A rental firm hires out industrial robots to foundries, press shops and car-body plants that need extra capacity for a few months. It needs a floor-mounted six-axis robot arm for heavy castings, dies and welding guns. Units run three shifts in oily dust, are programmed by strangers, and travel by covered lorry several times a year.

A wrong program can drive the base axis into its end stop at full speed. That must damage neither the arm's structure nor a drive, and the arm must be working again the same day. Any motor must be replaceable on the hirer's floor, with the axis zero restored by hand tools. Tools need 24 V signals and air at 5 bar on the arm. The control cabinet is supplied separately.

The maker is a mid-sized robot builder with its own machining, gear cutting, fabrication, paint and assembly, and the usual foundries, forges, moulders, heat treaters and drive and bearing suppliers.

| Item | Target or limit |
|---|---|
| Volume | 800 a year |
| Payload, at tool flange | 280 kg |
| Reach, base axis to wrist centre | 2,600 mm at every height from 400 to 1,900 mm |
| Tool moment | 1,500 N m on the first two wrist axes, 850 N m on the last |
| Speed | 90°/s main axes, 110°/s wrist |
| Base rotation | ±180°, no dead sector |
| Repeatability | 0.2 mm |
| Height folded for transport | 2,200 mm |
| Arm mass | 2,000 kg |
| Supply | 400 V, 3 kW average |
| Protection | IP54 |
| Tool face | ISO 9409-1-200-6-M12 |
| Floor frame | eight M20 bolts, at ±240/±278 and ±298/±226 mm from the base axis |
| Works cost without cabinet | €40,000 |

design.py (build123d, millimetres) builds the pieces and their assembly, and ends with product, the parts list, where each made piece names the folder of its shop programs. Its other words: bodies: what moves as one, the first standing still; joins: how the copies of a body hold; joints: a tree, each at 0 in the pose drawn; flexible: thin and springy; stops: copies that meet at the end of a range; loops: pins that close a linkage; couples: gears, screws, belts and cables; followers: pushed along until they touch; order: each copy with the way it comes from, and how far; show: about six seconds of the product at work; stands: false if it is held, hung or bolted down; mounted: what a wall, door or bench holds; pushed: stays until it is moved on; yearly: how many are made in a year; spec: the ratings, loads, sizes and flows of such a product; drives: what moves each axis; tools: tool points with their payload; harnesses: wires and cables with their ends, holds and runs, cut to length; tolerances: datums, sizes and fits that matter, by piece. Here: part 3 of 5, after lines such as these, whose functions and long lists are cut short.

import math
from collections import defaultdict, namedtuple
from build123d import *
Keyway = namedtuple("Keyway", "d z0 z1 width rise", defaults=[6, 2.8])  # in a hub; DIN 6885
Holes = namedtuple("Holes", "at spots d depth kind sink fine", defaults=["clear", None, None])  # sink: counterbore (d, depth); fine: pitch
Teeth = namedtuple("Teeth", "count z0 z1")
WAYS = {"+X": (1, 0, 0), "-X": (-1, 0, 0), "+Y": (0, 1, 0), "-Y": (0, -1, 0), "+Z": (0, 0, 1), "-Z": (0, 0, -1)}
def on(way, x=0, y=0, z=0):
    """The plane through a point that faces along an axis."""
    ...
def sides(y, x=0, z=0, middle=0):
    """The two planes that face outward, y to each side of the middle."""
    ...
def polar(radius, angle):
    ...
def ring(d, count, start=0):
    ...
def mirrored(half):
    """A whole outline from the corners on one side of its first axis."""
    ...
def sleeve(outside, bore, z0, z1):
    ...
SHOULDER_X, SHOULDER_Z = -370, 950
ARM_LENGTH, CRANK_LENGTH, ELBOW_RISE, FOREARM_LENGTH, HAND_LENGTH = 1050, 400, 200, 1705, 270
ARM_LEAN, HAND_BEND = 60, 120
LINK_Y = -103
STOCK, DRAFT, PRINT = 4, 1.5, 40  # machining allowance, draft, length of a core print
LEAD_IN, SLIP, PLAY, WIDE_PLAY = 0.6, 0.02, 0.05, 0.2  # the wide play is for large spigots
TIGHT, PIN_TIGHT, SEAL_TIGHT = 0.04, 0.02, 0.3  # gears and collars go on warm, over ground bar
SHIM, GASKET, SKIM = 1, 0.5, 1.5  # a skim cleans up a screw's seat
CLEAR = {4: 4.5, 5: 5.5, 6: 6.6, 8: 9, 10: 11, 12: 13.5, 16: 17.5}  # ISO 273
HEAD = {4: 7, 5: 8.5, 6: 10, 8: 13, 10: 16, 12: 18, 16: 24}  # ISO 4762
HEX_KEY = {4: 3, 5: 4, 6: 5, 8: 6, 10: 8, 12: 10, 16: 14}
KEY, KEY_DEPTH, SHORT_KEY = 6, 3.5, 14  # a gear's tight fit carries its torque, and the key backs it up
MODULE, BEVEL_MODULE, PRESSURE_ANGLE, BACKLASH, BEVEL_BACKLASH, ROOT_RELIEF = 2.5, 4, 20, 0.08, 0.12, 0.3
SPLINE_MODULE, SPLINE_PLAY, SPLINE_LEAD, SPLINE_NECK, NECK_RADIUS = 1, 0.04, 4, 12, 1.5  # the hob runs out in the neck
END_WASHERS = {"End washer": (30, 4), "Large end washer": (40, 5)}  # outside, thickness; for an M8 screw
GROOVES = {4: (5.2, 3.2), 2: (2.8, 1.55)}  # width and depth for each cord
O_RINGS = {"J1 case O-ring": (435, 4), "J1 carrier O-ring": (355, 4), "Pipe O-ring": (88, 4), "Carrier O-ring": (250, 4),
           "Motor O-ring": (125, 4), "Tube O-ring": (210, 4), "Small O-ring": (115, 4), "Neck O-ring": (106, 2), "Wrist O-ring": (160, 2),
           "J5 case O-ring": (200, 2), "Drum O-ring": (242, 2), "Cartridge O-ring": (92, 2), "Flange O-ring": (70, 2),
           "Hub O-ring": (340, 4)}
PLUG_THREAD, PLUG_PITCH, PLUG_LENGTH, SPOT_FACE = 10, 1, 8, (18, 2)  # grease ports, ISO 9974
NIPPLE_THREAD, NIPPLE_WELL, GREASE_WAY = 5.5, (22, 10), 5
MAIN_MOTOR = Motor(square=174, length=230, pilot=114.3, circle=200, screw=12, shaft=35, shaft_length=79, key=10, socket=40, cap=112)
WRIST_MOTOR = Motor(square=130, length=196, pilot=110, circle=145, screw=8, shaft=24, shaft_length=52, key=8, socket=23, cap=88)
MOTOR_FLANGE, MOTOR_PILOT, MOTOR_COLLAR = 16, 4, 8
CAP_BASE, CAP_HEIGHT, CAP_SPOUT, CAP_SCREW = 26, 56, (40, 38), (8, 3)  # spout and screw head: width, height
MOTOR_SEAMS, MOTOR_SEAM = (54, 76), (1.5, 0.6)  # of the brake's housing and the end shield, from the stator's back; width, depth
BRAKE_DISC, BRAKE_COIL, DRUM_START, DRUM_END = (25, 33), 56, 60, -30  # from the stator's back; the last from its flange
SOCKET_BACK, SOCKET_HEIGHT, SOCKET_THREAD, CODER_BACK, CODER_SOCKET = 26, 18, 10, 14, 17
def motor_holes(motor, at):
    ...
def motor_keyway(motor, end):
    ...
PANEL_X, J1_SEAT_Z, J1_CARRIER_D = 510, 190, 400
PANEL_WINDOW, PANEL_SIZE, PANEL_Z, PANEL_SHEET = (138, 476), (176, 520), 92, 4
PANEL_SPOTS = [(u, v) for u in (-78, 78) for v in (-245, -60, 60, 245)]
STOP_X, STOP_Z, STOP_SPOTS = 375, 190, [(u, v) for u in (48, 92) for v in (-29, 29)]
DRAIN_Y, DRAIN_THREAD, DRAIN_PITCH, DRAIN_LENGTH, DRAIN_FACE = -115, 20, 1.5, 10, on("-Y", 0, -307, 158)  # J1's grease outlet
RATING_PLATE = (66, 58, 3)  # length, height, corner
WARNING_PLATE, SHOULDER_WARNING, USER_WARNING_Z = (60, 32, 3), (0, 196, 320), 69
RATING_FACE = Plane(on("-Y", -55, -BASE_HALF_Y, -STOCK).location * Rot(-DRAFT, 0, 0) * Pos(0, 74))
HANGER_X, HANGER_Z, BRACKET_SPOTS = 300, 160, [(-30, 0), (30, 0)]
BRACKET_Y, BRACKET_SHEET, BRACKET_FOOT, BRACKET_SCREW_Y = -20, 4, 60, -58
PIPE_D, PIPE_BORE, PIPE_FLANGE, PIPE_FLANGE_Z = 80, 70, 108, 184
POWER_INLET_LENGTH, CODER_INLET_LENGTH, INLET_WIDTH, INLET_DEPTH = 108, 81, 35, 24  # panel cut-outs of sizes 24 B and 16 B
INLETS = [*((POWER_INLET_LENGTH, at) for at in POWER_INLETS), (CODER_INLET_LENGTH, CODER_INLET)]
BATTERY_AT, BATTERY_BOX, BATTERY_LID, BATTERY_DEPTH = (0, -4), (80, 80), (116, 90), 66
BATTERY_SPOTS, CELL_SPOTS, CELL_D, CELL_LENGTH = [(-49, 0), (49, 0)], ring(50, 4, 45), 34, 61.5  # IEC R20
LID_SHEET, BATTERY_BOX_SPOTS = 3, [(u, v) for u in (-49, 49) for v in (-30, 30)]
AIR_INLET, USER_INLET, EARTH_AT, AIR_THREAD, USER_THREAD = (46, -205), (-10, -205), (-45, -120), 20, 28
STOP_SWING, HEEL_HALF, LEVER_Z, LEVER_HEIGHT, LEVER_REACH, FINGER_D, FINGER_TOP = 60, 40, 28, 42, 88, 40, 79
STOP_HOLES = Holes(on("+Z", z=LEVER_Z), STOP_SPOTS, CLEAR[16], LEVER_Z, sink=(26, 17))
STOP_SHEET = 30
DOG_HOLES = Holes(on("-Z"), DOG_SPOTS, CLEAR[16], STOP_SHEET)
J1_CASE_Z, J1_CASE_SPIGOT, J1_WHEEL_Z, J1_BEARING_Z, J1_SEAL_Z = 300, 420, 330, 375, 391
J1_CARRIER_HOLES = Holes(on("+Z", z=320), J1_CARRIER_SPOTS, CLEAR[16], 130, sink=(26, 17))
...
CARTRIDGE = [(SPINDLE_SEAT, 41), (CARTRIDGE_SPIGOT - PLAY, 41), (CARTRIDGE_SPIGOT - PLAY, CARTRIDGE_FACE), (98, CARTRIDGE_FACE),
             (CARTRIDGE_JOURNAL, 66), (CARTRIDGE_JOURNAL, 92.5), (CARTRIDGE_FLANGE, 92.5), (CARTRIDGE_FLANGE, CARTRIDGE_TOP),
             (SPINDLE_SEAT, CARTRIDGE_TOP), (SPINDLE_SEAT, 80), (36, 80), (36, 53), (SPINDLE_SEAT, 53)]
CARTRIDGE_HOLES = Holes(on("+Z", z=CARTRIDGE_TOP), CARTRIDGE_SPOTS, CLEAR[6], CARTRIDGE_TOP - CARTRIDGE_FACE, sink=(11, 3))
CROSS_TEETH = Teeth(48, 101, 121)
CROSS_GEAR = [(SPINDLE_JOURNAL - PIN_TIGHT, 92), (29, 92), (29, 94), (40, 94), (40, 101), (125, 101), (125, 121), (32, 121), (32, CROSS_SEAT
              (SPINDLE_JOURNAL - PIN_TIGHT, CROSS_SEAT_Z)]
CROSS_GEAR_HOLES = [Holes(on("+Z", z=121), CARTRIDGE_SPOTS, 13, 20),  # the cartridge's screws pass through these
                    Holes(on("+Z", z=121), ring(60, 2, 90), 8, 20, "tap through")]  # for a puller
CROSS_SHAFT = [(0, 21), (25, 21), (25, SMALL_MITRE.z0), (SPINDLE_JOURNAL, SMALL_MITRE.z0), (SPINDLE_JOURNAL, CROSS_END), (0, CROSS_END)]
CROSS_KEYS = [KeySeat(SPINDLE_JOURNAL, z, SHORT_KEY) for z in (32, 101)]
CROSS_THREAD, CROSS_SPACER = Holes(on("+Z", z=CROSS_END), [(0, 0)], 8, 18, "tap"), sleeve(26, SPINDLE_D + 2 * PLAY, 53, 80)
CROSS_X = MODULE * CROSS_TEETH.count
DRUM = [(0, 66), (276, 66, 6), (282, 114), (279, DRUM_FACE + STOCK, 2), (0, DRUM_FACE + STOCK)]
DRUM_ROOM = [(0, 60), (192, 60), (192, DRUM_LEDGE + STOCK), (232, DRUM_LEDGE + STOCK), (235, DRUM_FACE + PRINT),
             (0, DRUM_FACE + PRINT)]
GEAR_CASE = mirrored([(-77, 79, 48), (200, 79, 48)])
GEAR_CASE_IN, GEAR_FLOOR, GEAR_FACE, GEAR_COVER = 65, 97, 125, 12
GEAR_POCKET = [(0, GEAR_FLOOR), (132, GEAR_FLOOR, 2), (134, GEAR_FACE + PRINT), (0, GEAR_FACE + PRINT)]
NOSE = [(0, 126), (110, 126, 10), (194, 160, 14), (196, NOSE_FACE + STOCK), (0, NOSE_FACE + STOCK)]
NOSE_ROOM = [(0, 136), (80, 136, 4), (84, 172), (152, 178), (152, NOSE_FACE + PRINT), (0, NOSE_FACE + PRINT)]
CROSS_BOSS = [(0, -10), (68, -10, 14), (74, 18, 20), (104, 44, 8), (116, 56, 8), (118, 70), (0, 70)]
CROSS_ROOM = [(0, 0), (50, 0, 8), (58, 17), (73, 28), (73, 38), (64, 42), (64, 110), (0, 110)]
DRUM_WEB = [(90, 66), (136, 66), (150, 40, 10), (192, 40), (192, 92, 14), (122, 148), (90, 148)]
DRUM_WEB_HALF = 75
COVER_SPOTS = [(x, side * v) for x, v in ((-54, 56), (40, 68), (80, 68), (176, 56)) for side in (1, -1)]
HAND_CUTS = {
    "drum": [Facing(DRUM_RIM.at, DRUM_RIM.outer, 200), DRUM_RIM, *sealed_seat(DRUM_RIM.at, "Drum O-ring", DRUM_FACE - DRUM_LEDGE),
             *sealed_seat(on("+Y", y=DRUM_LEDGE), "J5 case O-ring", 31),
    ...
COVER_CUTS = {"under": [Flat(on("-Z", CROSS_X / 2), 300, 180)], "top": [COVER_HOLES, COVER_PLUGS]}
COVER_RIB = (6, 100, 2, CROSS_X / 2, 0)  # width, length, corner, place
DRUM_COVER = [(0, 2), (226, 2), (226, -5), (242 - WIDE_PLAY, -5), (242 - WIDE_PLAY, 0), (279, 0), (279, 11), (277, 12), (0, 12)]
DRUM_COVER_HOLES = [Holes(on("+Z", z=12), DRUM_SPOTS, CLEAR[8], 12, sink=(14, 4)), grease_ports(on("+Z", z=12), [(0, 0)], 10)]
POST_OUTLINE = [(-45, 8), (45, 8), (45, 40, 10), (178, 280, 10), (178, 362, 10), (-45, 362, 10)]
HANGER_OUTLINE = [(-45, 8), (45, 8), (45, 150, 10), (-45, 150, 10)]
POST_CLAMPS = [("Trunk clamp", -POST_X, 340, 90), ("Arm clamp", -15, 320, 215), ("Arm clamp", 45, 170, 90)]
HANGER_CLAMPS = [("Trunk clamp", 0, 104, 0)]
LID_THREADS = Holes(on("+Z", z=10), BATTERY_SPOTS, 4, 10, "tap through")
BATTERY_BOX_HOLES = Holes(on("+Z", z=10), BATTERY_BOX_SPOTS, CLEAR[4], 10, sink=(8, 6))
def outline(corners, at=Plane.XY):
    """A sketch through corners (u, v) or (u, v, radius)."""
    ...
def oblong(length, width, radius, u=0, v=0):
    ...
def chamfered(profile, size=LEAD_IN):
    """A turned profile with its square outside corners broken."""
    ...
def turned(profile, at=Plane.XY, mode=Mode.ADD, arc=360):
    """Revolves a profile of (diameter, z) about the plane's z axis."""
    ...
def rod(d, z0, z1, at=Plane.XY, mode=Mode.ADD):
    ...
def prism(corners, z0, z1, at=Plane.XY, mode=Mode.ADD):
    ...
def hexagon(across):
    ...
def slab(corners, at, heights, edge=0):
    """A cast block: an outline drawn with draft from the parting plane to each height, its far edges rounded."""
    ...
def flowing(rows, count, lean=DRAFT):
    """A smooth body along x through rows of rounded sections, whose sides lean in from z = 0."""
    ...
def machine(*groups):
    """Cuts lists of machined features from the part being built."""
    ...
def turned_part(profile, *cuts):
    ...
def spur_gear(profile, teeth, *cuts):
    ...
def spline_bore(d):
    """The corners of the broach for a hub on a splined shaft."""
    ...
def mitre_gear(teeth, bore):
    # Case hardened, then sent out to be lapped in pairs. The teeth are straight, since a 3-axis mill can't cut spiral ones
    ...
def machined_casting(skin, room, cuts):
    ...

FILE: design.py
# ================================================================ turret and shoulder
def turret_skin():
    with BuildPart() as skin:
        add(slab(TURRET_SIDE, Plane.XZ, [CHEEK_FACE, -CHEEK_FACE]))
        prism(TURRET_PLAN, TABLE_TOP, 2 * SHOULDER_Z, mode=Mode.INTERSECT)
        front = Plane(Pos(FRONT_EDGE[0], 0, FRONT_EDGE[1]) * Rot(0, -FRONT_SLANT, 0))
        for side in (1, -1):
            facets = [outline([(-20, side * (CHEEK_OUT - size - 20)), (size + 20, side * (CHEEK_OUT + 20)), (-20, side * (CHEEK_OUT + 20))],
                              front.offset(rise))
                      for rise, size in ((-40, FRONT_FACET / 3), (560, 1.5 * FRONT_FACET))]
            loft(facets, ruled=True, mode=Mode.SUBTRACT)
        turned(TURRET_FOOT)
        turned(TURRET_CHIN, Plane.XY.rotated((0, 0, 112)), arc=136)
        turned(MOTOR_WALL, on("+Z", *J1_MOTOR_XY))
        for at in sides(0, SHOULDER_X, SHOULDER_Z):
            turned(CHEEK_RING, at)
        for *pad, face in CHEEK_PADS:
            for side in (1, -1):
                add(slab(oblong(*pad), Plane.XZ.offset(side * CHEEK_IN), [side * (face - CHEEK_IN)], 2))
    return skin.part

def turret_room():
    with BuildPart() as room:
        rod(TURRET_WELL, TABLE_TOP - PRINT, 610)
        rod(MOTOR_WELL, TABLE_TOP - PRINT, 1000, on("+Z", *J1_MOTOR_XY))
        for side in (1, -1):
            prism([(z, side * y) for z, y in CHEEK_ROOT], -CHEEK_ROOT_HALF, CHEEK_ROOT_HALF, on("+X"), Mode.SUBTRACT)
        prism(octagon(*MOTOR_WAY), 0, 1000 - J1_MOTOR_Z, J1_MOTOR_FACE)
        prism(TURRET_ROOM, -CHEEK_IN, CHEEK_IN, Plane.XZ)
        prism(CHEEK_POCKET, -CHEEK_POCKET_Y, CHEEK_POCKET_Y, Plane.XZ)
        prism(LUG_SEAT, -CHEEK_IN, -LUG_SEAT_Y, Plane.XZ, Mode.SUBTRACT)
        prism(REAR_NOTCH, 150, 320, on("+X"))
        for at in sides(0, SHOULDER_X, SHOULDER_Z):
            turned(CHEEK_ROOM, at)
    return room.part


def make_turret():
    return machined_casting(turret_skin(), turret_room(), TURRET_CUTS)


def shoulder_plate_skin():
    with BuildPart() as skin:
        turned(SHOULDER_PLATE)
    return skin.part


def make_shoulder_plate():
    with BuildPart() as plate:
        add(shoulder_plate_skin())
        machine(*PLATE_CUTS.values())
    return plate.part


def lower_arm_skin():
    with BuildPart() as skin:
        add(flowing(ARM_ROWS, 21))
        add(flowing(ARM_TROUGH, 10, lean=0), mode=Mode.SUBTRACT)
        prism(FORK_GAP, -100, 250, mode=Mode.SUBTRACT)
        turned(HUB, on("+Y"))
        turned(TRUNNION, on("+Y"))
        prism(ARM_LUG, -ARM_LUG_Y[1], -ARM_LUG_Y[0], Plane(Rot(0, 90 - STOP_LEAN, 0) * Plane.XZ.location))
        add(slab(ARM_STRIP, Plane.XY, [ARM_STRIP_Z[0]]))
        for at in sides(0, ARM_LENGTH):
            turned(EAR, at)
    return skin.part


def lower_arm_room():
    with BuildPart() as room:
        add(flowing(ARM_ROOM, 16, lean=0))
        rod(ARM_STRUT[0], ARM_BACK, 205, on("+Z", *ARM_STRUT[1:]), Mode.SUBTRACT)
        prism(ARM_STRIP, *ARM_STRIP_Z, mode=Mode.SUBTRACT)
        prism(ARM_WINDOW, ARM_BACK - PRINT, 0)
        add(slab(oblong(*HAND_HOLE), on("+Z", z=ARM_FLOOR + 1), [-PRINT]))
        prism(oblong(*STRETCH_BOX, STRETCH_X, STRETCH_Y), ARM_BACK, STRETCH_BOX_TOP, mode=Mode.SUBTRACT)
        prism(BULKHEAD, BULKHEAD_Z, 205, mode=Mode.SUBTRACT)
        add(slab(oblong(*STRETCH_POCKET), on("+Z", STRETCH_X, STRETCH_Y, ARM_BACK), [STRETCH_FLOOR - ARM_BACK, -PRINT]))
        turned(TRUNNION_ROOM, on("+Y"))
        turned(HUB_ROOM, on("+Y"))
        rod(ELBOW_PIN_D - 2 * STOCK, -EAR_FACE - PRINT / 2, EAR_FACE + PRINT / 2, on("+Y", ARM_LENGTH))
    return room.part


def make_lower_arm():
    return machined_casting(lower_arm_skin(), lower_arm_room(), ARM_CUTS)


def fork_room(slot):
    """The cored slot for the link's eye, which leaves a pad of stock inside each prong."""
    with BuildPart(mode=Mode.PRIVATE) as room:
        prism(slot, -FORK_HALF - 2, FORK_HALF + 2, on("-Y", y=LINK_Y))
        for at in sides(FORK_HALF, CRANK_LENGTH, middle=LINK_Y):
            rod(FORK_PAD, -3, 3, at, Mode.SUBTRACT)
    return room.part


def crank_hub_room():
    with BuildPart(mode=Mode.PRIVATE) as room:
        turned(HUB_ROOM, on("-Y"))
        for slope, distance in HUB_FLATS.items():
            top, edge = -HUB_FLAT_Y - HUB_FLAT_WALL, distance - HUB_FLAT_WALL
            prism([(-HUB_BACK, edge - 3), (top, edge, 4), (top, 250), (-HUB_BACK, 250)], -200, 200,
                  Plane(Rot(0, slope, 0) * Plane.YZ.location), Mode.SUBTRACT)
    return room.part


def crank_skin():
    with BuildPart() as skin:
        turned(HUB, on("-Y"))
        for slope, distance in HUB_FLATS.items():
            prism(mirrored([(-200, HUB_FLAT_Y), (200, HUB_FLAT_Y)]), distance, 250, Plane(Rot(0, slope, 0)), Mode.SUBTRACT)
        prism(oblong(BUFFERS["Tall buffer"].length + 4, 2 * FORK_HALF + 8, 4), -32, 2, CRANK_BUFFER)
        turned(CRANK_BOSS, on("-Y"))
        add(slab(CRANK_WEB, on("-Y", y=-HUB_BACK - 6), [53]))
        add(slab(CRANK_FORK, on("-Y", y=-HUB_BACK - 6), [62, -78], 8))
        loft([outline(corners, on("-Y", y=y)) for y, corners in CRANK_GUSSET.items()], ruled=True)
        turned([(0, -8), (112, -8), (108, STOCK), (0, STOCK)], CRANK_PIN_FACE)
        add(crank_hub_room(), mode=Mode.SUBTRACT)
        turned(CRANK_BOSS_ROOM, on("-Y"), Mode.SUBTRACT)
    return skin.part


def make_crank():
    return machined_casting(crank_skin(), fork_room(CRANK_SLOT), CRANK_CUTS)


def rear_link_skin():
    with BuildPart() as skin:
        add(slab(LINK_SIDE, Plane.XZ, [LINK_HALF, -LINK_HALF], 8))
        for x in (0, ARM_LENGTH):
            rod(EYE_D - 20, -EYE_HALF, EYE_HALF, on("+Y", x), Mode.SUBTRACT)
            turned(LINK_EYE, on("+Y", x))
    return skin.part


def make_rear_link():
    with BuildPart() as link:
        add(rear_link_skin())
        machine(*LINK_CUTS.values(), LINK_TOOLING)
    return link.part


def make_link_pin():
    return turned_part(LINK_PIN, LINK_PIN_HOLES, *LINK_PIN_WAY, LINK_PIN_OUTLET)


def shim(outside, pin, spots):
    with BuildPart() as ring_:
        turned(sleeve(outside, pin + 1, 0, SHIM))
        machine([Holes(on("+Z", z=SHIM), spots, CLEAR[8], SHIM)])
    return ring_.part


def make_link_shim():
    return shim(LINK_CAP_D - 1, LINK_NECK_D, LINK_PIN_SPOTS)


def make_elbow_shim():
    return shim(ELBOW_CAP_D - 1, ELBOW_PIN_D, ELBOW_PIN_SPOTS)


def make_link_spacer():
    return turned_part(LINK_SPACER)


def make_elbow_pin():
    return turned_part(ELBOW_PIN, ELBOW_PIN_HOLES, *ELBOW_PIN_WAY, ELBOW_PIN_OUTLET)


# ================================================================ elbow and forearm
def tail_heel():
    with BuildPart(mode=Mode.PRIVATE) as heel:
        prism(TAIL_FOOT, -TAIL_FOOT_HALF, TAIL_FOOT_HALF, HEEL_FACE)
        prism(TAIL_RIB, -TAIL_RIB_HALF, TAIL_RIB_HALF, HEEL_FACE)
    return heel.part


def elbow_housing_skin():
    axis = on("+X", z=ELBOW_RISE)
    with BuildPart() as skin:
        add(slab(ELBOW_SIDE, Plane.XZ, [LUG_FACE - STOCK, STOCK - LUG_FACE], 8))
        turned(ELBOW_BARREL, axis)
        add(slab(MOTOR_BLOCK, GEARBOX_BACK.offset(STOCK), [MOTOR_BLOCK_X - MOTOR_X - STOCK], 8))
        for at in sides(0):
            turned(LUG, at)
        add(flowing(TAIL_ROWS, 10, lean=0))
        turned(TAIL_NOSE, on("+Y", CRANK_LENGTH))
        prism(TAIL_FILLET, -TAIL_FILLET_Y[1], -TAIL_FILLET_Y[0], Plane.XZ)
        add(tail_heel())
        turned([(0, -30), (GATE_PAD_D + 2, -30), (GATE_PAD_D, STOCK), (0, STOCK)], GATE_PAD)
        for port in ELBOW_PORTS:
            turned(PORT_BOSS, port.at)
    return skin.part


def elbow_housing_room():
    with BuildPart() as room:
        turned(GEAR_ROOM, on("+X", z=ELBOW_RISE))
        for axis in WRIST_DRIVES:
            rod(72, -40, PRINT / 2, wrist_motor_face(axis))
        prism(CABLE_TUNNEL, -100, MOTOR_X - 6, on("+X"))
        prism(TUNNEL_MOUTH, -100, -34, on("+X"))
        prism(ELBOW_POCKET, -100, 102, Plane.XZ)
        prism(TAIL_POCKET, 0, 102, Plane.XZ)
        for at in sides(0):
            turned(LUG_ROOM, at)
        add(fork_room(TAIL_SLOT))
        prism(SHANK_SLOT, -SHANK_SLOT_HALF, SHANK_SLOT_HALF, on("-Y", y=LINK_Y))
        add(tail_heel(), mode=Mode.SUBTRACT)
    return room.part


def make_elbow_housing():
    return machined_casting(elbow_housing_skin(), elbow_housing_room(), ELBOW_CUTS)


def pinion_teeth(axis):
    start = MOTOR_X - WHEEL_BACK[axis]
    return Teeth(PINION_TEETH, start, start + WHEEL_WIDTH)


def pinion_blank(axis):
    _, start, end = pinion_teeth(axis)
    tip, seat = MODULE * (PINION_TEETH + 2), WRIST_MOTOR.shaft_length + 1
    return [(WRIST_MOTOR.shaft, MOTOR_COLLAR), (42, MOTOR_COLLAR), (42, start), (tip, start), (tip, end), (32, end), (32, seat),
            (WRIST_MOTOR.shaft, seat)]


def wrist_pinion(axis):
    return spur_gear(pinion_blank(axis), pinion_teeth(axis), motor_keyway(WRIST_MOTOR, pinion_teeth(axis).z1))


def wheel_teeth(axis):
    return Teeth(WRIST_DRIVES[axis][0], 0, WHEEL_WIDTH)


def make_j4_pinion():
    return wrist_pinion("J4")


def make_j5_pinion():
    return wrist_pinion("J5")


def make_j6_pinion():
    return wrist_pinion("J6")


def make_j4_wheel():
    return spur_gear(J4_WHEEL, wheel_teeth("J4"), J4_WHEEL_SPLINE)


def make_wheel_carrier():
    return turned_part(WHEEL_CARRIER, WHEEL_CARRIER_HOLES)


def make_sleeve_collar():
    return turned_part(SLEEVE_COLLAR)


def through_keyway(d, profile):
    return Keyway(d, min(z for _, z in profile), max(z for _, z in profile))


def make_j5_wheel():
    return spur_gear(J5_WHEEL, wheel_teeth("J5"), through_keyway(QUILL_D, J5_WHEEL))


def make_j6_wheel():
    return spur_gear(J6_WHEEL, wheel_teeth("J6"), through_keyway(SPINDLE_D, J6_WHEEL))


def make_quill():
    return turned_part(QUILL, QUILL_KEY, QUILL_SPLINE)


def make_spindle():
    return turned_part(SPINDLE, SPINDLE_KEY, SPINDLE_SPLINE)


def make_quill_collar():
    return turned_part(QUILL_COLLAR)


def make_seal_sleeve():
    return turned_part(SEAL_SLEEVE)


def make_spindle_collar():
    return turned_part(SPINDLE_COLLAR)


def hub_length(axis):
    """Without its socket."""
    return HUB_REACH + DRIVE_TUBES[axis].spline.length + HUB_SPARE


def drive_tube_sizes(axis):
    """Outside diameter and length."""
    d, _, rear, front = DRIVE_TUBES[axis]
    return d, rear - front - 2 * HUB_SPARE


def drive_tube(axis):
    d, length = drive_tube_sizes(axis)
    return plain(sleeve(d, d - 2 * SHAFT_WALL, 0, length))


def drive_hub_blank(axis):
    tube, spline, *_ = DRIVE_TUBES[axis]
    bore, socket, outside, floor = spline.d - 4 * SPLINE_MODULE, tube + 2 * PLAY, tube + 2 * HUB_WALL, hub_length(axis)
    return [(bore, FUNNEL_DEPTH), (spline.d + FUNNEL_OVER, 0), (outside, 0), (outside, floor + HUB_SOCKET), (socket, floor + HUB_SOCKET),
            (socket, floor), (bore, floor)]


def drive_hub(axis):
    with BuildPart() as hub:
        turned(chamfered(drive_hub_blank(axis)))
        prism(spline_bore(DRIVE_TUBES[axis].spline.d), 0, hub_length(axis), mode=Mode.SUBTRACT)
    return hub.part


def make_j4_drive_hub():
    return drive_hub("J4")


def make_j5_drive_hub():
    return drive_hub("J5")


def make_j6_drive_hub():
    return drive_hub("J6")


def make_j4_drive_tube():
    return drive_tube("J4")


def make_j5_drive_tube():
    return drive_tube("J5")


def make_j6_drive_tube():
    return drive_tube("J6")


def make_forearm_tube():
    with BuildPart() as tube:
        turned(TUBE)
        turned(TUBE_ROOM, mode=Mode.SUBTRACT)
        turned(TUBE_SEAT, mode=Mode.SUBTRACT)
        machine(*TUBE_CUTS.values())
    return tube.part


# ================================================================ wrist
def make_j4_seal_plate():
    return turned_part(SEAL_PLATE, *SEAL_PLATE_CUTS["face"], *SEAL_PLATE_CUTS["jig"])


def make_wrist_adapter():
    return turned_part(ADAPTER, *ADAPTER_HOLES, ADAPTER_GAUGE)


def wrist_body_skin():
    with BuildPart() as skin:
        turned(BODY_BARREL, on("+Y").rotated((0, 180, 0)))
        turned(NECK, on("+X"))
    return skin.part


def wrist_body_room():
    with BuildPart() as room:
        turned(BODY_ROOM, on("+Y").rotated((0, 180, 0)))
        turned(NECK_ROOM, on("+X"))
    return room.part


def make_wrist_body():
    return machined_casting(wrist_body_skin(), wrist_body_room(), BODY_CUTS)


def make_large_mitre_gear():
    return mitre_gear(LARGE_MITRE, QUILL_D)


def make_small_mitre_gear():
    return mitre_gear(SMALL_MITRE, SPINDLE_D)


def make_cartridge():
    return turned_part(CARTRIDGE, CARTRIDGE_HOLES)


def make_cross_shaft():
    return turned_part(CROSS_SHAFT, *CROSS_KEYS, CROSS_THREAD)


def make_cross_spacer():
    return turned_part(CROSS_SPACER)

def make_cross_gear():
    return spur_gear(CROSS_GEAR, CROSS_TEETH, through_keyway(SPINDLE_D, CROSS_GEAR), *CROSS_GEAR_HOLES)


def hand_housing_skin():
    with BuildPart() as skin:
        add(slab(GEAR_CASE, on("-Y", y=-GEAR_FACE - STOCK), [GEAR_CASE_IN - GEAR_FACE - STOCK], 12))
        turned(NOSE, on("+X"))
        turned(CROSS_BOSS, on("-Y", CROSS_X))
        add(slab(DRUM_WEB, Plane.XY, [DRUM_WEB_HALF, -DRUM_WEB_HALF], 8))
        turned(DRUM, on("+Y"))
    return skin.part


def hand_housing_room():
    with BuildPart() as room:
        turned(NOSE_ROOM, on("+X"))
        turned(CROSS_ROOM, on("-Y", CROSS_X))
        for x in (0, CROSS_X):
            turned(GEAR_POCKET, on("-Y", x))
        rod(107, GEAR_CASE_IN - 5, GEAR_FACE, on("-Y"))
        turned(DRUM_ROOM, on("+Y"))
    return room.part


def make_hand_housing():
    return machined_casting(hand_housing_skin(), hand_housing_room(), HAND_CUTS)


def gear_cover_skin():
    with BuildPart() as skin:
        add(slab(GEAR_CASE, on("+Z", z=-STOCK), [GEAR_COVER + STOCK], 4))
        add(slab(oblong(*COVER_RIB), on("+Z", z=GEAR_COVER), [2], 1))
    return skin.part


def make_gear_cover():
    with BuildPart() as cover:
        add(gear_cover_skin())
        machine(*COVER_CUTS.values())
    return cover.part


def make_gear_cover_gasket():
    with BuildPart() as gasket:
        prism(GEAR_CASE, 0, GASKET)
        for x in (0, CROSS_X):
            rod(134, 0, GASKET, on("+Z", x), Mode.SUBTRACT)
        prism(mirrored([(0, 40), (CROSS_X, 40)]), 0, GASKET, mode=Mode.SUBTRACT)
        machine([Holes(on("+Z", z=GASKET), COVER_SPOTS, CLEAR[6], GASKET)])
    return gasket.part


def make_drum_cover():
    return turned_part(DRUM_COVER, *DRUM_COVER_HOLES)


def make_tool_flange():
    return turned_part(TOOL_FLANGE, *FLANGE_HOLES, FLANGE_GAUGE)


# ================================================================ sheet metal
def inlet_spots(length, u=0, v=0):
    return [corner[:2] for corner in oblong(length + 22, 32, 0, u, v)]


def panel_blank():
    with BuildSketch(mode=Mode.PRIVATE) as blank:
        RectangleRounded(*PANEL_SIZE, 6)
        for length, at in INLETS:
            with Locations(at):
                RectangleRounded(length, INLET_WIDTH, 2, mode=Mode.SUBTRACT)
        with Locations(BATTERY_AT):
            RectangleRounded(*BATTERY_BOX, 4, mode=Mode.SUBTRACT)
        for spots, d in ((PANEL_SPOTS, CLEAR[6]), ([AIR_INLET], AIR_THREAD + 0.5), ([USER_INLET], USER_THREAD + 0.5),
                         ([EARTH_AT], CLEAR[8])):
            with Locations(*spots):
                Circle(d / 2, mode=Mode.SUBTRACT)
    return blank.sketch


def panel_threads():
    spots = [spot for length, at in INLETS for spot in inlet_spots(length, *at)] + [(u + BATTERY_AT[0], v + BATTERY_AT[1])
            for u, v in BATTERY_BOX_SPOTS]
    return Holes(on("+Z", z=PANEL_SHEET), spots, 4, PANEL_SHEET, "tap through")


def make_connector_panel():
    with BuildPart() as panel:
        extrude(panel_blank(), PANEL_SHEET)
        machine([panel_threads()])
    return panel.part


def clamp_seat(x, height, slope):
    """Where a clamp stands on a bracket's upright; x runs along the cable."""
    return Plane((x, 0, height), x_dir=(polar(1, slope)[0], 0, polar(1, slope)[1]), z_dir=(0, 1, 0))


def harness_bracket(upright, clamps):
    """An angle: the foot lies on z = 0 and runs to -y, the clamps stand on the face y = 0."""
    t = BRACKET_SHEET
    with BuildPart() as bracket:
        prism([(-BRACKET_FOOT, 0), (0, 0, 2 * t), (0, 3 * t), (-t, 3 * t), (-t, t, t), (-BRACKET_FOOT, t)],
              upright[0][0], upright[1][0], Plane.YZ)
        prism(upright, 0, t, Plane.XZ)
        machine([Holes(on("+Z", 0, BRACKET_SCREW_Y - BRACKET_Y, t), BRACKET_SPOTS, CLEAR[8], t)],
                [Holes(clamp_seat(*seat), clamp_spots(name), CLEAR[6], t) for name, *seat in clamps])
    return bracket.part


def make_harness_post():
    return harness_bracket(POST_OUTLINE, POST_CLAMPS)


def make_harness_hanger():
    return harness_bracket(HANGER_OUTLINE, HANGER_CLAMPS)


def make_user_plate():
    t = USER_SHEET
    side = [(MOTOR_X, USER_TAB_BOTTOM), (MOTOR_X, USER_TOP, 2 * t), (USER_END_X, USER_TOP, 2 * t), (USER_END_X, USER_BOTTOM),
            (USER_END_X - t, USER_BOTTOM), (USER_END_X - t, USER_TOP - t, t), (MOTOR_X + t, USER_TOP - t, t),
            (MOTOR_X + t, USER_TAB_BOTTOM)]
    with BuildPart() as plate:
        prism(side, -USER_WIDTH / 2, USER_WIDTH / 2, on("-Y", y=USER_Y))
        machine([USER_TAB, Holes(on("+Z", USER_CLAMP_X, CABLE_Y, USER_TOP), clamp_spots("Arm clamp"), CLEAR[6], t),
                 Holes(on("+X", USER_END_X, USER_Y), [(USER_SOCKET_Z, 0)], USER_THREAD + 0.5, t),
                 Holes(on("+X", USER_END_X, USER_Y), [(USER_AIR_Z, 0)], AIR_THREAD + 0.5, t), USER_EARTH])
    return plate.part


def make_cable_guard():
    """Rolled about x; its screws lie on +z."""
    with BuildPart() as guard:
        start = Plane(on("+X").location * Rot(0, 0, -GUARD_SPAN / 2))
        turned(sleeve(TRUNNION_D + 2 * GUARD_SHEET, TRUNNION_D, *GUARD_Y), start, arc=GUARD_SPAN)
        machine([Holes(on("+Z", z=TRUNNION_D / 2 + GUARD_SHEET), GUARD_SPOTS, CLEAR[6], GUARD_SHEET)])
    return guard.part


def back_cover(size, spots, clamp_x):
    """It lies on z = 0; a clamp's screws pass through it too."""
    with BuildPart() as cover:
        prism(oblong(*size), 0, COVER_SHEET)
        machine([Holes(on("+Z", z=COVER_SHEET), spots, CLEAR[6], COVER_SHEET),
                 Holes(on("+Z", clamp_x, CABLE_Y, COVER_SHEET), clamp_spots("Arm clamp"), CLEAR[6], COVER_SHEET)])
    return cover.part


def make_arm_cover():
    return back_cover(ARM_COVER, ARM_COVER_SPOTS, ARM_CLAMPS_X[1])


def make_window_cover():
    return back_cover(WINDOW_COVER, WINDOW_COVER_SPOTS, ARM_CLAMPS_X[0])


# ================================================================ bought units
def power_socket(motor):
    """The mouth of a motor's power and brake socket."""
    return on("+X", motor.square / 2 + SOCKET_HEIGHT, 0, SOCKET_BACK - motor.length)


def coder_socket(motor):
    return on("+X", motor.square / 2 + SOCKET_THREAD, 0, -motor.length - CODER_BACK)


def octagon(square, corner, radius):
    half = square / 2
    return mirrored([(half, half - corner, radius), (half - corner, half, radius), (corner - half, half, radius),
                     (-half, half - corner, radius)])


def motor_stator(motor):
    with BuildPart() as stator:
        prism(octagon(motor.square, motor.square / 14, 3), -MOTOR_FLANGE, 0)
        prism(octagon(motor.square, motor.square * 0.31, 6), -motor.length, -MOTOR_FLANGE)
        prism(octagon(motor.square, motor.square / 7, 4), -motor.length, -motor.length * 0.3)
        with Locations(*[(x, y, -MOTOR_FLANGE) for x, y in ring(motor.circle, 4, 45)]):
            Cylinder(HEAD[motor.screw] / 2 + 2, motor.length, align=(Align.CENTER, Align.CENTER, Align.MAX), mode=Mode.SUBTRACT)
        width, depth = MOTOR_SEAM
        with BuildSketch(*[Plane.XY.offset(z - motor.length) for z in MOTOR_SEAMS]):
            Rectangle(motor.square + 2, motor.square + 2)
            add(outline(octagon(motor.square - 2 * depth, motor.square / 7, 4)), mode=Mode.SUBTRACT)
        extrude(amount=width, dir=(0, 0, 1), mode=Mode.SUBTRACT)
        rod(motor.pilot - PLAY, 0, MOTOR_PILOT)
        rod(motor.socket, -SOCKET_HEIGHT, 0, power_socket(motor))
        prism(oblong(motor.socket + 10, motor.socket + 10, 3), -SOCKET_HEIGHT, -SOCKET_THREAD, power_socket(motor))
        turned(rotor_profile(motor, 0.1), mode=Mode.SUBTRACT)
        turned(brake_profile(motor), mode=Mode.SUBTRACT)
        machine([Holes(on("-Z", z=-MOTOR_FLANGE), ring(motor.circle, 4, 45), CLEAR[motor.screw], MOTOR_FLANGE)])
    return stator.part


def rotor_profile(motor, gap=0):
    """Journals, brake disc and magnet drum."""
    journal, drum, back = motor.shaft + 10 + 2 * gap, round(motor.square * 0.6) + 10 * gap, -motor.length
    spans = ((back + BRAKE_DISC[0], back + BRAKE_DISC[1]), (back + DRUM_START, DRUM_END))
    collars = [corner for z0, z1 in spans for corner in sleeve(drum, journal, z0 - gap, z1 + gap)]
    return [(0, back + 2 - gap), (journal, back + 2 - gap), *collars, (journal, MOTOR_COLLAR), (0, MOTOR_COLLAR)]


def brake_profile(motor):
    """The coil and sprung armature that lie against the brake disc."""
    return sleeve(round(motor.square * 0.8), motor.shaft + 14, BRAKE_DISC[1] + 0.1 - motor.length, BRAKE_COIL - motor.length)


def shaft_thread(motor):
    return Holes(on("+Z", z=motor.shaft_length), [(0, 0)], 8, 22, "tap")


def motor_rotor(motor):
    with BuildPart() as rotor:
        turned(rotor_profile(motor))
        rod(motor.shaft - SLIP, 0, motor.shaft_length)
        prism(mirrored([(0, motor.key / 2 - PLAY), (motor.shaft / 2 + 3, motor.key / 2 - PLAY)]), MOTOR_COLLAR + 2, motor.shaft_length - 6)
        machine([shaft_thread(motor)])
    return rotor.part


def motor_coder(motor):
    back = on("-Z", z=-motor.length)
    with BuildPart() as cap:
        add(slab(octagon(motor.square - 2, motor.square * 0.3, 14), back, [CAP_BASE], 6))
        turned([(0, 10), (motor.cap + 6, 10), (motor.cap, CAP_HEIGHT, 10), (0, CAP_HEIGHT)], back)
        add(slab(oblong(motor.square / 4, CAP_SPOUT[0], 6, motor.square * 3 / 8), back, [CAP_SPOUT[1]], 3))
        for spot in ring(motor.square * 0.85, 4, 45):
            head = Plane(back.location * Pos(*spot, CAP_BASE))
            rod(CAP_SCREW[0], -1, CAP_SCREW[1], head)
            prism(hexagon(3), 0.5, CAP_SCREW[1], head, Mode.SUBTRACT)
        rod(CODER_SOCKET, -2 * SOCKET_THREAD, 0, coder_socket(motor))
    return cap.part


def angled_plug(thread, body, rise, arm):
    """z = 0 on the socket's mouth; the cable leaves along +x."""
    with BuildPart() as plug:
        turned([(thread, 1 - SOCKET_THREAD), (body, 1 - SOCKET_THREAD), (body, 10), (body * 0.8, 13),
                (body * 0.8, rise + body * 0.4, body / 4),
                (0, rise + body * 0.4), (0, 0), (thread, 0)])
        rod(body * 0.6, 0, arm, on("+X", z=rise))
        prism(hexagon(body * 0.7), arm - 10, arm - 2, on("+X", z=rise))
    return plug.part


def bearing_ring(bearing, outer):
    """The rolling elements are left out: the rings meet on the pitch circle, on a cone in a tapered bearing and on a bead in a ball
    or spherical one."""
    middle, slope = (bearing.bore + bearing.outside) / 2, 4 * ("tapered" in bearing.kind)
    race, seat = (middle + 0.06, bearing.outside) if outer else (middle, bearing.bore)
    relief = race + min(4, (bearing.outside - bearing.bore) / 5) * (1 if outer else -1)
    with BuildPart() as ring_:
        turned([(seat, 0), (relief - slope, 0), (race - slope, 1), (race + slope, bearing.width - 1),
                (relief + slope, bearing.width), (seat, bearing.width)])
        if "ball" in bearing.kind or "spherical" in bearing.kind:
            with Locations((0, 0, bearing.width / 2)):
                Torus(middle / 2, (bearing.outside - bearing.bore) / 8 + 0.03 * outer, mode=Mode.SUBTRACT if outer else Mode.ADD)
    return ring_.part


def lip_seal(shaft, seat, width):
    bore, outside = shaft - SEAL_TIGHT, seat + SEAL_TIGHT
    with BuildPart() as seal:
        turned([(outside, 0), (outside, width), (bore + 2, width), (bore, 3), (bore, 2), (bore + 4, 2),
                (bore + 6, width - 2), (outside - 4, width - 2), (outside - 4, 0)])
    return seal.part


def plain(profile):
    with BuildPart() as part:
        turned(profile)
    return part.part


def o_ring(d, cord):
    with BuildPart() as seal:
        Torus((d + cord) / 2, cord / 2)
    return seal.part


def end_washer(name):
    outside, thickness = END_WASHERS[name]
    return plain(sleeve(outside, 8.4, 0, thickness))


def make_circlip():
    outside, thickness = CIRCLIP
    with BuildPart() as clip:
        with BuildSketch():
            Circle(outside / 2)
            with Locations(*[polar(outside / 2 - 1, side * 12) for side in (1, -1)]):
                Circle(3.4)
                Circle(1.25, mode=Mode.SUBTRACT)
            Circle(PINION_GROOVE.d / 2, mode=Mode.SUBTRACT)
            Rectangle(outside, 5, align=(Align.MIN, Align.CENTER), mode=Mode.SUBTRACT)
        extrude(amount=thickness)
    return clip.part


def parallel_key(length):
    with BuildPart() as key:
        with BuildSketch():
            SlotOverall(length, KEY)
        extrude(amount=KEY)
    return key.part


def cap_screw(d, length):
    with BuildPart() as screw:
        turned([(0, -length), (d - 1.2, -length), (d, 0.6 - length), (d, 0), (HEAD[d], 0), (HEAD[d], 0.9 * d), (0.88 * HEAD[d], d), (0, d)])
        prism(hexagon(HEX_KEY[d]), 0.45 * d, d, mode=Mode.SUBTRACT)
    return screw.part


def hex_nut(d, across, height):
    with BuildPart() as nut:
        prism(hexagon(across), 0, height)
        rod(d, 0, height, mode=Mode.SUBTRACT)
    return nut.part


def make_diamond_pin():
    """Its upper end is relieved along x, toward the round dowel."""
    with BuildPart() as pin:
        rod(12 + PIN_TIGHT, 0, 16)
        rod(12 - SLIP, 16, 30)
        for side in (1, -1):
            prism([(side * u, v) for u, v in mirrored([(4.5, 0), (1, 7), (7, 7)])], 16, 30, mode=Mode.SUBTRACT)
    return pin.part


def make_grease_plug():
    with BuildPart() as plug:
        turned([(0, -PLUG_LENGTH), (PLUG_THREAD, -PLUG_LENGTH), (PLUG_THREAD, 0), (14, 0), (14, 4), (0, 4)])
        prism(hexagon(5), 0, 4, mode=Mode.SUBTRACT)
    return plug.part


def taper_plug(d, length):
    with BuildPart() as plug:
        rod(d, -length, 0)
        prism(hexagon(d / 2), -length / 2, 0, mode=Mode.SUBTRACT)
    return plug.part


def make_grease_nipple():
    with BuildPart() as nipple:
        turned([(0, -NIPPLE_THREAD), (PLUG_THREAD, -NIPPLE_THREAD), (PLUG_THREAD, 0), (8, 4), (4.5, 7), (6.5, 9, 1), (4, 11), (0, 11)])
        prism(hexagon(11), 0, 4)
    return nipple.part


def buffer_layer(name, z0, z1, hole):
    with BuildPart() as layer:
        prism(oblong(*BUFFERS[name][:2], 5), z0, z1)
        machine([Holes(on("+Z", z=z1), buffer_spots(name), hole, z1 - z0)])
    return layer.part


def buffer_plate(name):
    return buffer_layer(name, 0, BUFFER_PLATE, CLEAR[8])


def buffer_block(name):
    return buffer_layer(name, BUFFER_PLATE, BUFFERS[name].height, HEAD[8] + 2)


def make_rating_plate():
    with BuildPart() as plate:
        prism(oblong(*RATING_PLATE), 0, 0.8)
    return plate.part


def make_warning_plate():
    with BuildPart() as plate:
        prism(oblong(*WARNING_PLATE), 0, 0.8)
    return plate.part


def make_grommet():
    return plain([(15, 0), (LEAD_HOLE + 8, 0), (LEAD_HOLE + 8, 3), (LEAD_HOLE + SEAL_TIGHT, 3), (LEAD_HOLE + SEAL_TIGHT, 52), (15, 52)])


def clamp_threads(name):
    return Holes(on("-Z"), clamp_spots(name), 6, 16, "tap")


def cable_clamp(name):
    # Its two halves are drawn as one block
    bore, spacing, height = CLAMPS[name]
    with BuildPart() as clamp:
        prism(oblong(CLAMP_LENGTH, spacing + 19, 5), 0, 2 * height)
        rod(bore, -CLAMP_LENGTH, CLAMP_LENGTH, on("+X", z=height), Mode.SUBTRACT)
        machine([clamp_threads(name)])
    return clamp.part


def inlet(length):
    """A bulkhead housing with its insert and two locking stirrups, which lie open."""
    with BuildPart() as housing:
        prism(oblong(length + 32, 43, 4), 0, 4)
        prism(oblong(length + 10, 42, 5), 4, 28)
        prism(oblong(length - 1, INLET_WIDTH - 1, 2), -INLET_DEPTH, 0)
        for end in (1, -1):
            peg, grip = end * length / 3, end * (length / 2 + 19)
            rod(7, -27, 27, on("+Y", peg, 0, 16))
            rod(7, -22, 22, on("+Y", grip, 0, 16))
            for at in sides(21, (peg + grip) / 2, 16):
                prism(oblong(abs(grip - peg) + 9, 11, 4), 0, 2, at)
        prism(oblong(length - 4, INLET_WIDTH - 2, 3), 10, 28, mode=Mode.SUBTRACT)
        machine([Holes(on("+Z", z=4), inlet_spots(length), CLEAR[4], 4)])
    return housing.part


def bulkhead(thread, height, passage=0):
    """A fitting that a nut holds in a panel."""
    with BuildPart() as fitting:
        rod(thread, -16, height)
        prism(hexagon(thread + 6), 0, 6)
        rod(thread - 7, 4, height, mode=Mode.SUBTRACT)
        if passage:
            rod(passage, -16, height, mode=Mode.SUBTRACT)
    return fitting.part


def make_battery_lid():
    """Its sprung contacts bridge the cells in pairs."""
    with BuildPart() as lid:
        prism(oblong(*BATTERY_LID, 5), 0, LID_SHEET)
        machine([Holes(on("+Z", z=LID_SHEET), BATTERY_SPOTS, CLEAR[4], LID_SHEET)])
    return lid.part


def make_battery_box():
    with BuildPart() as box:
        prism(oblong(*BATTERY_LID, 5), 0, 10)
        prism(oblong(BATTERY_BOX[0] - 1, BATTERY_BOX[1] - 1, 4), 10 - BATTERY_DEPTH, 0)
        machine([Holes(on("+Z", z=10), CELL_SPOTS, CELL_D + 0.4, CELL_LENGTH, "bore"), LID_THREADS, BATTERY_BOX_HOLES])
    return box.part


# ================================================================ where each copy goes, in the order of assembly
PLACES, BODIES, JOINS, ORDER, SCREWS, NAMED = defaultdict(list), defaultdict(list), [], [[]], {}, {}

GROUND = Location()
SHOULDER = Pos(SHOULDER_X, 0, SHOULDER_Z)
ARM = SHOULDER * Rot(0, ARM_LEAN - 90, 0)
LINK = Pos(CRANK_LENGTH, LINK_Y, 0) * ARM
ELBOW = Pos((ARM * Pos(ARM_LENGTH, 0, 0)).position)
FOREARM = ELBOW * Pos(0, 0, ELBOW_RISE)
TUBE_REAR = FOREARM * on("-X", TUBE_X).location
WRIST = FOREARM * Pos(-FOREARM_LENGTH, 0, 0)
HAND = WRIST * Rot(0, HAND_BEND - 180, 0)
PANEL = on("+X", PANEL_X, 0, PANEL_Z).location
POST = Pos(POST_X, BRACKET_Y, POST_Z)
HANGER = Pos(HANGER_X, BRACKET_Y, HANGER_Z) * Rot(0, 180, 0)
FLIP = Rot(180, 0, 0)
MOTOR_PLACES = {"J1": J1_MOTOR_FACE.location * FLIP,
                **{axis: SHOULDER * at.location * Rot(0, 0, turn) * FLIP
                   for axis, at, turn in zip(("J2", "J3"), sides(SHOULDER_MOTOR_Z), (90, -90))},
                **{axis: ELBOW * wrist_motor_face(axis).location * FLIP for axis in WRIST_DRIVES}}
PLUG_TURNS = {"J1": (-30, -55), "J2": (-22, -40), "J3": (22, 40), "J4": (90, 90), "J5": (-90, -90), "J6": (-90, -90)}  # power, coder
# Screws that turn with a shaft, or clamp too little metal to keep their preload, are bought coated with thread lock.
LOCKED = {(6, 12), (6, 16), (6, 25), (6, 40), (8, 16), (8, 20), (8, 40), (8, 50), (8, 100), (16, 35)}


def up(z):
    return Pos(0, 0, z)


def spin(teeth):
    """Half a tooth round, so that a gap faces the mate's tooth."""
    return Rot(0, 0, 180 / teeth)


def point(place, x=0, y=0, z=0):
    return [round(v, 3) for v in (place * Pos(x, y, z)).position]


def heading(place, way="+Z"):
    return [round(v, 6) for v in (place * Pos(WAYS[way])).position - place.position]


def register(piece, body, place):
    PLACES[piece].append(place)
    BODIES[body].append(f"{piece}-{len(PLACES[piece])}")
    return BODIES[body][-1]


def step(names, place, way, travel):
    ORDER[-1].append({"put": names, "from": heading(place, way), "travel": travel})


def put(piece, body, place, way="+Z", travel=60, press=None):
    """One copy; it comes from that way of its own axes."""
    name = register(piece, body, place)
    step([name], place, way, travel)
    if press:
        JOINS.append([name, press, "press"])
    return name


def put_unit(parts, place, way="+Z", travel=60):
    names = [register(piece, body, place) for piece, body in parts.items()]
    step(names, place, way, travel)
    return names


def on_bench():
    """What follows is built aside, until mount() puts it in as one."""
    ORDER.append([])


def mount(group, place, way="+Z", travel=150):
    steps = ORDER.pop()
    ORDER[-1].append({"group": group, "steps": steps})
    step(["@" + group], place, way, travel)


def steps_from_aside(names, seat, spots, travel):
    """A shoulder stands ahead of the ring, so each copy is brought in from outside it."""
    turn = Rot(seat.orientation)
    ORDER[-1] += [{"put": [name], "path": [point(turn, z=travel), point(turn, y=math.copysign(300, v))]} for name, (_, v) in zip(names, spots)]


def screws(body, place, holes, d, length, from_aside=False):
    piece = f"Screw M{d}x{length}" + ", thread lock" * ((d, length) in LOCKED)
    SCREWS[piece] = f"ISO4762 M{d}x{length}"
    seat = place * holes.at.location * up(-holes.sink[1] if holes.sink else 0)
    names = [register(piece, body, seat * Pos(*spot)) for spot in holes.spots]
    if from_aside:
        return steps_from_aside(names, seat, holes.spots, length + 2 * d)
    step(names, seat, "+Z", length + 2)


def face_seal(name, body, face, way="+Z", travel=20):
    _, depth = GROOVES[O_RINGS[name][1]]
    put(name, body, face * up(-depth / 2), way, travel)


def bearing(name, inner_body, outer_body, place, way="+Z", shaft=None, housing=None, travel=50):
    rings = put_unit({f"{name} inner ring": inner_body, f"{name} outer ring": outer_body}, place, way, travel)
    JOINS.extend([ring_, seat, "press"] for ring_, seat in zip(rings, (shaft, housing)) if seat)


def key(body, shaft, seat):
    put("Short key", body, shaft * on("+X", seat.d / 2 - KEY_DEPTH, 0, seat.z).location, travel=8)


def end_screw(body, seat, washer, length):
    put(washer, body, seat, travel=60)
    screws(body, seat, Holes(on("+Z", z=END_WASHERS[washer][1]), [(0, 0)], CLEAR[8], 0), 8, length)


def grease_plugs(body, place, holes, plug="Grease plug", inlet=False):
    """With an inlet, the first port takes a nipple."""
    for k, spot in enumerate(holes.spots):
        put("Grease nipple" if inlet and not k else plug, body,
            place * holes.at.location * Pos(*spot, -holes.sink[1] if holes.sink else 0), travel=18)


def dowels(body, face, spots, holder):
    """A round and a diamond pin, which stand 14 out of a face."""
    between = Vector(spots[0]) - Vector(spots[1])
    for pin, spot in zip(("Dowel", "Diamond pin"), spots):
        put(pin, body, face * Plane((*spot, -16), x_dir=between, z_dir=(0, 0, 1)).location, press=holder)


def buffer(name, body, seat, travel=20):
    block, plate = put_unit({name: body, f"{name} plate": body}, seat, travel=travel)
    JOINS.append([block, plate, "glue"])  # bonded by its maker
    screws(body, seat, Holes(on("+Z", z=BUFFER_PLATE), buffer_spots(name), CLEAR[8], 0), 8, 20)
    return block


def clamp(name, body, place, wall, length, path=((0, 0, 30),)):
    copy = register(name, body, place)
    ORDER[-1].append({"put": [copy], "path": [point(Rot(place.orientation), *move) for move in path]})
    screws(body, place, Holes(on("-Z", z=-wall), clamp_spots(name), CLEAR[6], wall), 6, length)
    return {"by": copy, "at": point(place, z=CLAMPS[name][2]), "along": heading(place, "+X")}


def fit_j1_pinion(place):
    """Its bearing is held between shoulder and circlip, and the outer ring floats in the table."""
    on_bench()
    pinion = put("J1 pinion", "J1 rotor", place)
    bearing("Pinion bearing", "J1 rotor", "turret", place * up(PINION_BEARING_Z), "-Z", shaft=pinion, travel=120)
    put("Circlip", "J1 rotor", place * up(PINION_BEARING_Z - CIRCLIP[1]), "-Z", 110)
    mount("J1 pinion", place, travel=90)
    return pinion


def fit_motor(axis, body, pinion, pinion_turn, bolt_z, bolt_length, washer=None):
    """The pinion is keyed and bolted on the shaft at the bench; then the motor goes into its pilot."""
    size, motor = ("Wrist", WRIST_MOTOR) if axis in WRIST_DRIVES else ("Main", MAIN_MOTOR)
    place, rotor = MOTOR_PLACES[axis], f"{axis} rotor"
    on_bench()
    NAMED[f"{axis} motor"] = [register(f"{size} motor stator", body, place), register(f"{size} motor rotor", rotor, place * pinion_turn),
                              register(f"{size} motor brake", body, place), register(f"{size} motor encoder", body, place)]
    step(NAMED[f"{axis} motor"], place, "+Z", 60)
    NAMED[f"{axis} pinion"] = fit_j1_pinion(place * pinion_turn) if axis == "J1" else put(pinion, rotor, place * pinion_turn, travel=90)
    if washer:
        end_screw(rotor, place * up(bolt_z), washer, bolt_length)
    else:
        screws(rotor, place, Holes(on("+Z", z=bolt_z), [(0, 0)], CLEAR[8], 0), 8, bolt_length)
    mount(f"{axis} motor", place, "-Z", 180)
    screws(body, place, motor_holes(motor, on("-Z", z=-MOTOR_FLANGE)), motor.screw, 35 if size == "Main" else 30)


def fit_bulkheads(body, sheet, air, user):
    for name, place in (("Air port", air), ("User socket", user)):
        put(name, body, place, travel=25)
        put(f"{name} nut", body, place * up(-sheet) * FLIP, travel=18)


def fit_base():
    put("Base", "base", GROUND)
    on_bench()
    put("Harness hanger", "base", HANGER)
    name, *seat = HANGER_CLAMPS[0]
    NAMED["base clamp"] = clamp(name, "base", HANGER * clamp_seat(*seat).location, BRACKET_SHEET, 16)
    mount("hanger", HANGER, travel=170)
    screws("base", HANGER, Holes(on("+Z", 0, BRACKET_SCREW_Y - BRACKET_Y, BRACKET_SHEET), BRACKET_SPOTS, CLEAR[8], 0), 8, 16)
    stop = Pos(STOP_X, 0, STOP_Z)
    put("Stop block", "base", stop)
    screws("base", stop, STOP_HOLES, 16, 35)
    put("Stop lever", "stop lever", stop * up(LEVER_Z))
    put("Stop pin", "base", stop, travel=100, press="Stop block-1")
    put("Drain plug", "base", DRAIN_FACE.location, travel=15)
    JOINS.append([put("Rating plate", "base", RATING_FACE.location, travel=10), "Base-1", "glue"])
    face_seal("Pipe O-ring", "base", up(PIPE_FLANGE_Z))
    face_seal("J1 carrier O-ring", "base", up(J1_SEAT_Z))
    put("Cable pipe", "base", GROUND)
    gear = Rot(0, 0, J1_MOTOR_ANGLE)
    step([register("J1 reducer carrier", "base", GROUND), register("J1 reducer case", "turret", GROUND),
          register("J1 reducer input", "J1 gear", gear)], GROUND, "+Z", 240)
    screws("base", GROUND, J1_CARRIER_HOLES, 16, 140)
    put("J1 wheel", "J1 gear", gear, travel=100)
    screws("J1 gear", gear, J1_WHEEL_HOLES, 8, 40)
    bearing("Thin bearing", "J1 gear", "turret", up(J1_BEARING_Z), shaft="J1 wheel-1")

def fit_turret():
    on_bench()
    table = put("Table", "turret", GROUND)
    dog = up(J1_CASE_Z - STOP_SHEET)
    put("Stop dog", "turret", dog, "-Z")
    screws("turret", dog, DOG_HOLES, 16, 50)
    face_seal("J1 case O-ring", "turret", up(J1_CASE_Z) * FLIP)
    grease_plugs("turret", GROUND, TABLE_PORTS, inlet=True)
    put("Large seal", "turret", up(J1_SEAL_Z), "-Z", 110, press=table)
    mount("table", GROUND)
    screws("turret", GROUND, TABLE_HOLES, 12, 55)
    on_bench()
    put("Harness post", "turret", POST)
    for hold, (name, *seat) in zip(("pipe clamp", "post clamp", "lead clamp"), POST_CLAMPS):
        NAMED[hold] = clamp(name, "turret", POST * clamp_seat(*seat).location, BRACKET_SHEET, 16)
    mount("post", POST)
    screws("turret", POST, Holes(on("+Z", 0, BRACKET_SCREW_Y - BRACKET_Y, BRACKET_SHEET), BRACKET_SPOTS, CLEAR[8], 0), 8, 16)
    face_seal("Motor O-ring", "turret", J1_MOTOR_FACE.location)
    dowels("turret", up(TABLE_TOP), TURRET_DOWELS, table)
    put("Turret", "turret", GROUND, travel=500)
    for holes, length in zip(TURRET_HOLES, (65, 110)):
        screws("turret", GROUND, holes, 16, length)
    fit_motor("J1", "turret", "J1 pinion", spin(J1_PINION_TEETH.count), J1_PINION_SEAT, 100, "Large end washer")
    for name, at in TURRET_BUFFERS.items():
        buffer(name, "turret", at.location)
    for at in sides(CHEEK_IN - 3, LEAD_X, LEAD_Z):
        put("Grommet", "turret", at.location, "-Z", 55, press="Turret-1")


def fit_shoulder():
    on_bench()
    put("Lower arm", "lower arm", ARM)
    guard = ARM * GUARD_FACE.location
    put("Cable guard", "lower arm", guard)
    screws("lower arm", guard, Holes(on("+Z", z=TRUNNION_D / 2 + GUARD_SHEET), GUARD_SPOTS, CLEAR[6], 0), 6, 12)
    back = ARM * up(ARM_BACK - COVER_SHEET)
    for cover, spots in (("Arm cover", ARM_COVER_SPOTS), ("Window cover", WINDOW_COVER_SPOTS)):
        put(cover, "lower arm", back, "-Z")
        screws("lower arm", back, Holes(on("-Z"), [(x, -y) for x, y in spots], CLEAR[6], 0), 6, 12)
    # One clamp comes in through the window in the arm's back, the other through its fork.
    for hold, x, path in zip(("root clamp", "fork clamp"), ARM_CLAMPS_X, ([(0, 0, 1), (-110, 0, 0), (0, 0, -80)], [(260, 0, 0)])):
        NAMED[hold] = clamp("Arm clamp", "lower arm", ARM * Pos(x, CABLE_Y, ARM_FLOOR), ARM_WALL + COVER_SHEET, 25, path)
    NAMED["folding buffer"] = buffer("Buffer", "lower arm", ARM * ARM_BUFFER.location)
    NAMED["stretching buffer"] = buffer("Deep buffer", "lower arm", ARM * STRETCH_SEAT.location, 100)
    grease_plugs("lower arm", ARM, ARM_PORTS, "Taper plug")
    for holes in EAR_SCREWS:
        screws("lower arm", ARM, holes, 10, 12)
    on_bench()
    crank = put("Crank", "crank", SHOULDER)
    bearing("Crank bearing", "lower arm", "crank", SHOULDER * on("+Y", y=TRUNNION_END).location, housing=crank, travel=100)
    NAMED["link buffer"] = buffer("Tall buffer", "crank", SHOULDER * CRANK_BUFFER.location)
    grease_plugs("crank", SHOULDER, CRANK_PORTS, "Taper plug")
    mount("crank", SHOULDER, "-Y")
    mount("lower arm and crank", GROUND, travel=500)
    for axis, body, at in zip(("J2", "J3"), ("lower arm", "crank"), sides(0)):
        side = SHOULDER * at.location
        face_seal("Hub O-ring", body, side * up(HUB_FACE - HUB_SEAT), travel=160)
        NAMED[f"{axis} reducer"] = put_unit({"Shoulder reducer case": body, "Shoulder reducer carrier": "turret"}, side, travel=180)
        screws(body, side, SHOULDER_CASE_HOLES, 12, 50)
        on_bench()
        plate = put("Shoulder plate", "turret", side)
        upright = side * Rot(0, 0, 180 if axis == "J2" else 0)
        JOINS.append([put("Warning plate", "turret", upright * Pos(*SHOULDER_WARNING), travel=10), plate, "glue"])
        face_seal("Carrier O-ring", "turret", side * up(CARRIER_FACE) * FLIP)
        face_seal("Motor O-ring", "turret", side * up(SHOULDER_MOTOR_Z))
        grease_plugs("turret", side, PLATE_PORTS, inlet=True)
        mount(f"{axis} plate", side)
        screws("turret", side, PLATE_OUTER_HOLES, 16, 50)
        screws("turret", side, PLATE_INNER_HOLES, 16, 65)
        fit_motor(axis, "turret", "Shoulder reducer input gear", GROUND, 112, 50)


def fit_quill(place):
    """A quill on the bench, with the spindle's seal in its head and the spindle's tail bearing in its other end."""
    on_bench()
    quill = put("Quill", "J5 shaft", place)
    put("Spindle seal", "J5 shaft", place, "-Z", press=quill)
    bearing("Spindle tail bearing", "J6 shaft", "J5 shaft", place * up(QUILL_LENGTH - 4), housing=quill)
    return quill


def fit_pin(pivot, body, face, holes, way):
    put(f"{pivot} shim", body, face, travel=10)
    put(f"{pivot} pin", body, face * up(SHIM), travel=142)
    screws(body, face * up(SHIM), holes, 8, 20)
    grease_plugs(body, face * up(SHIM), way[0], inlet=True)
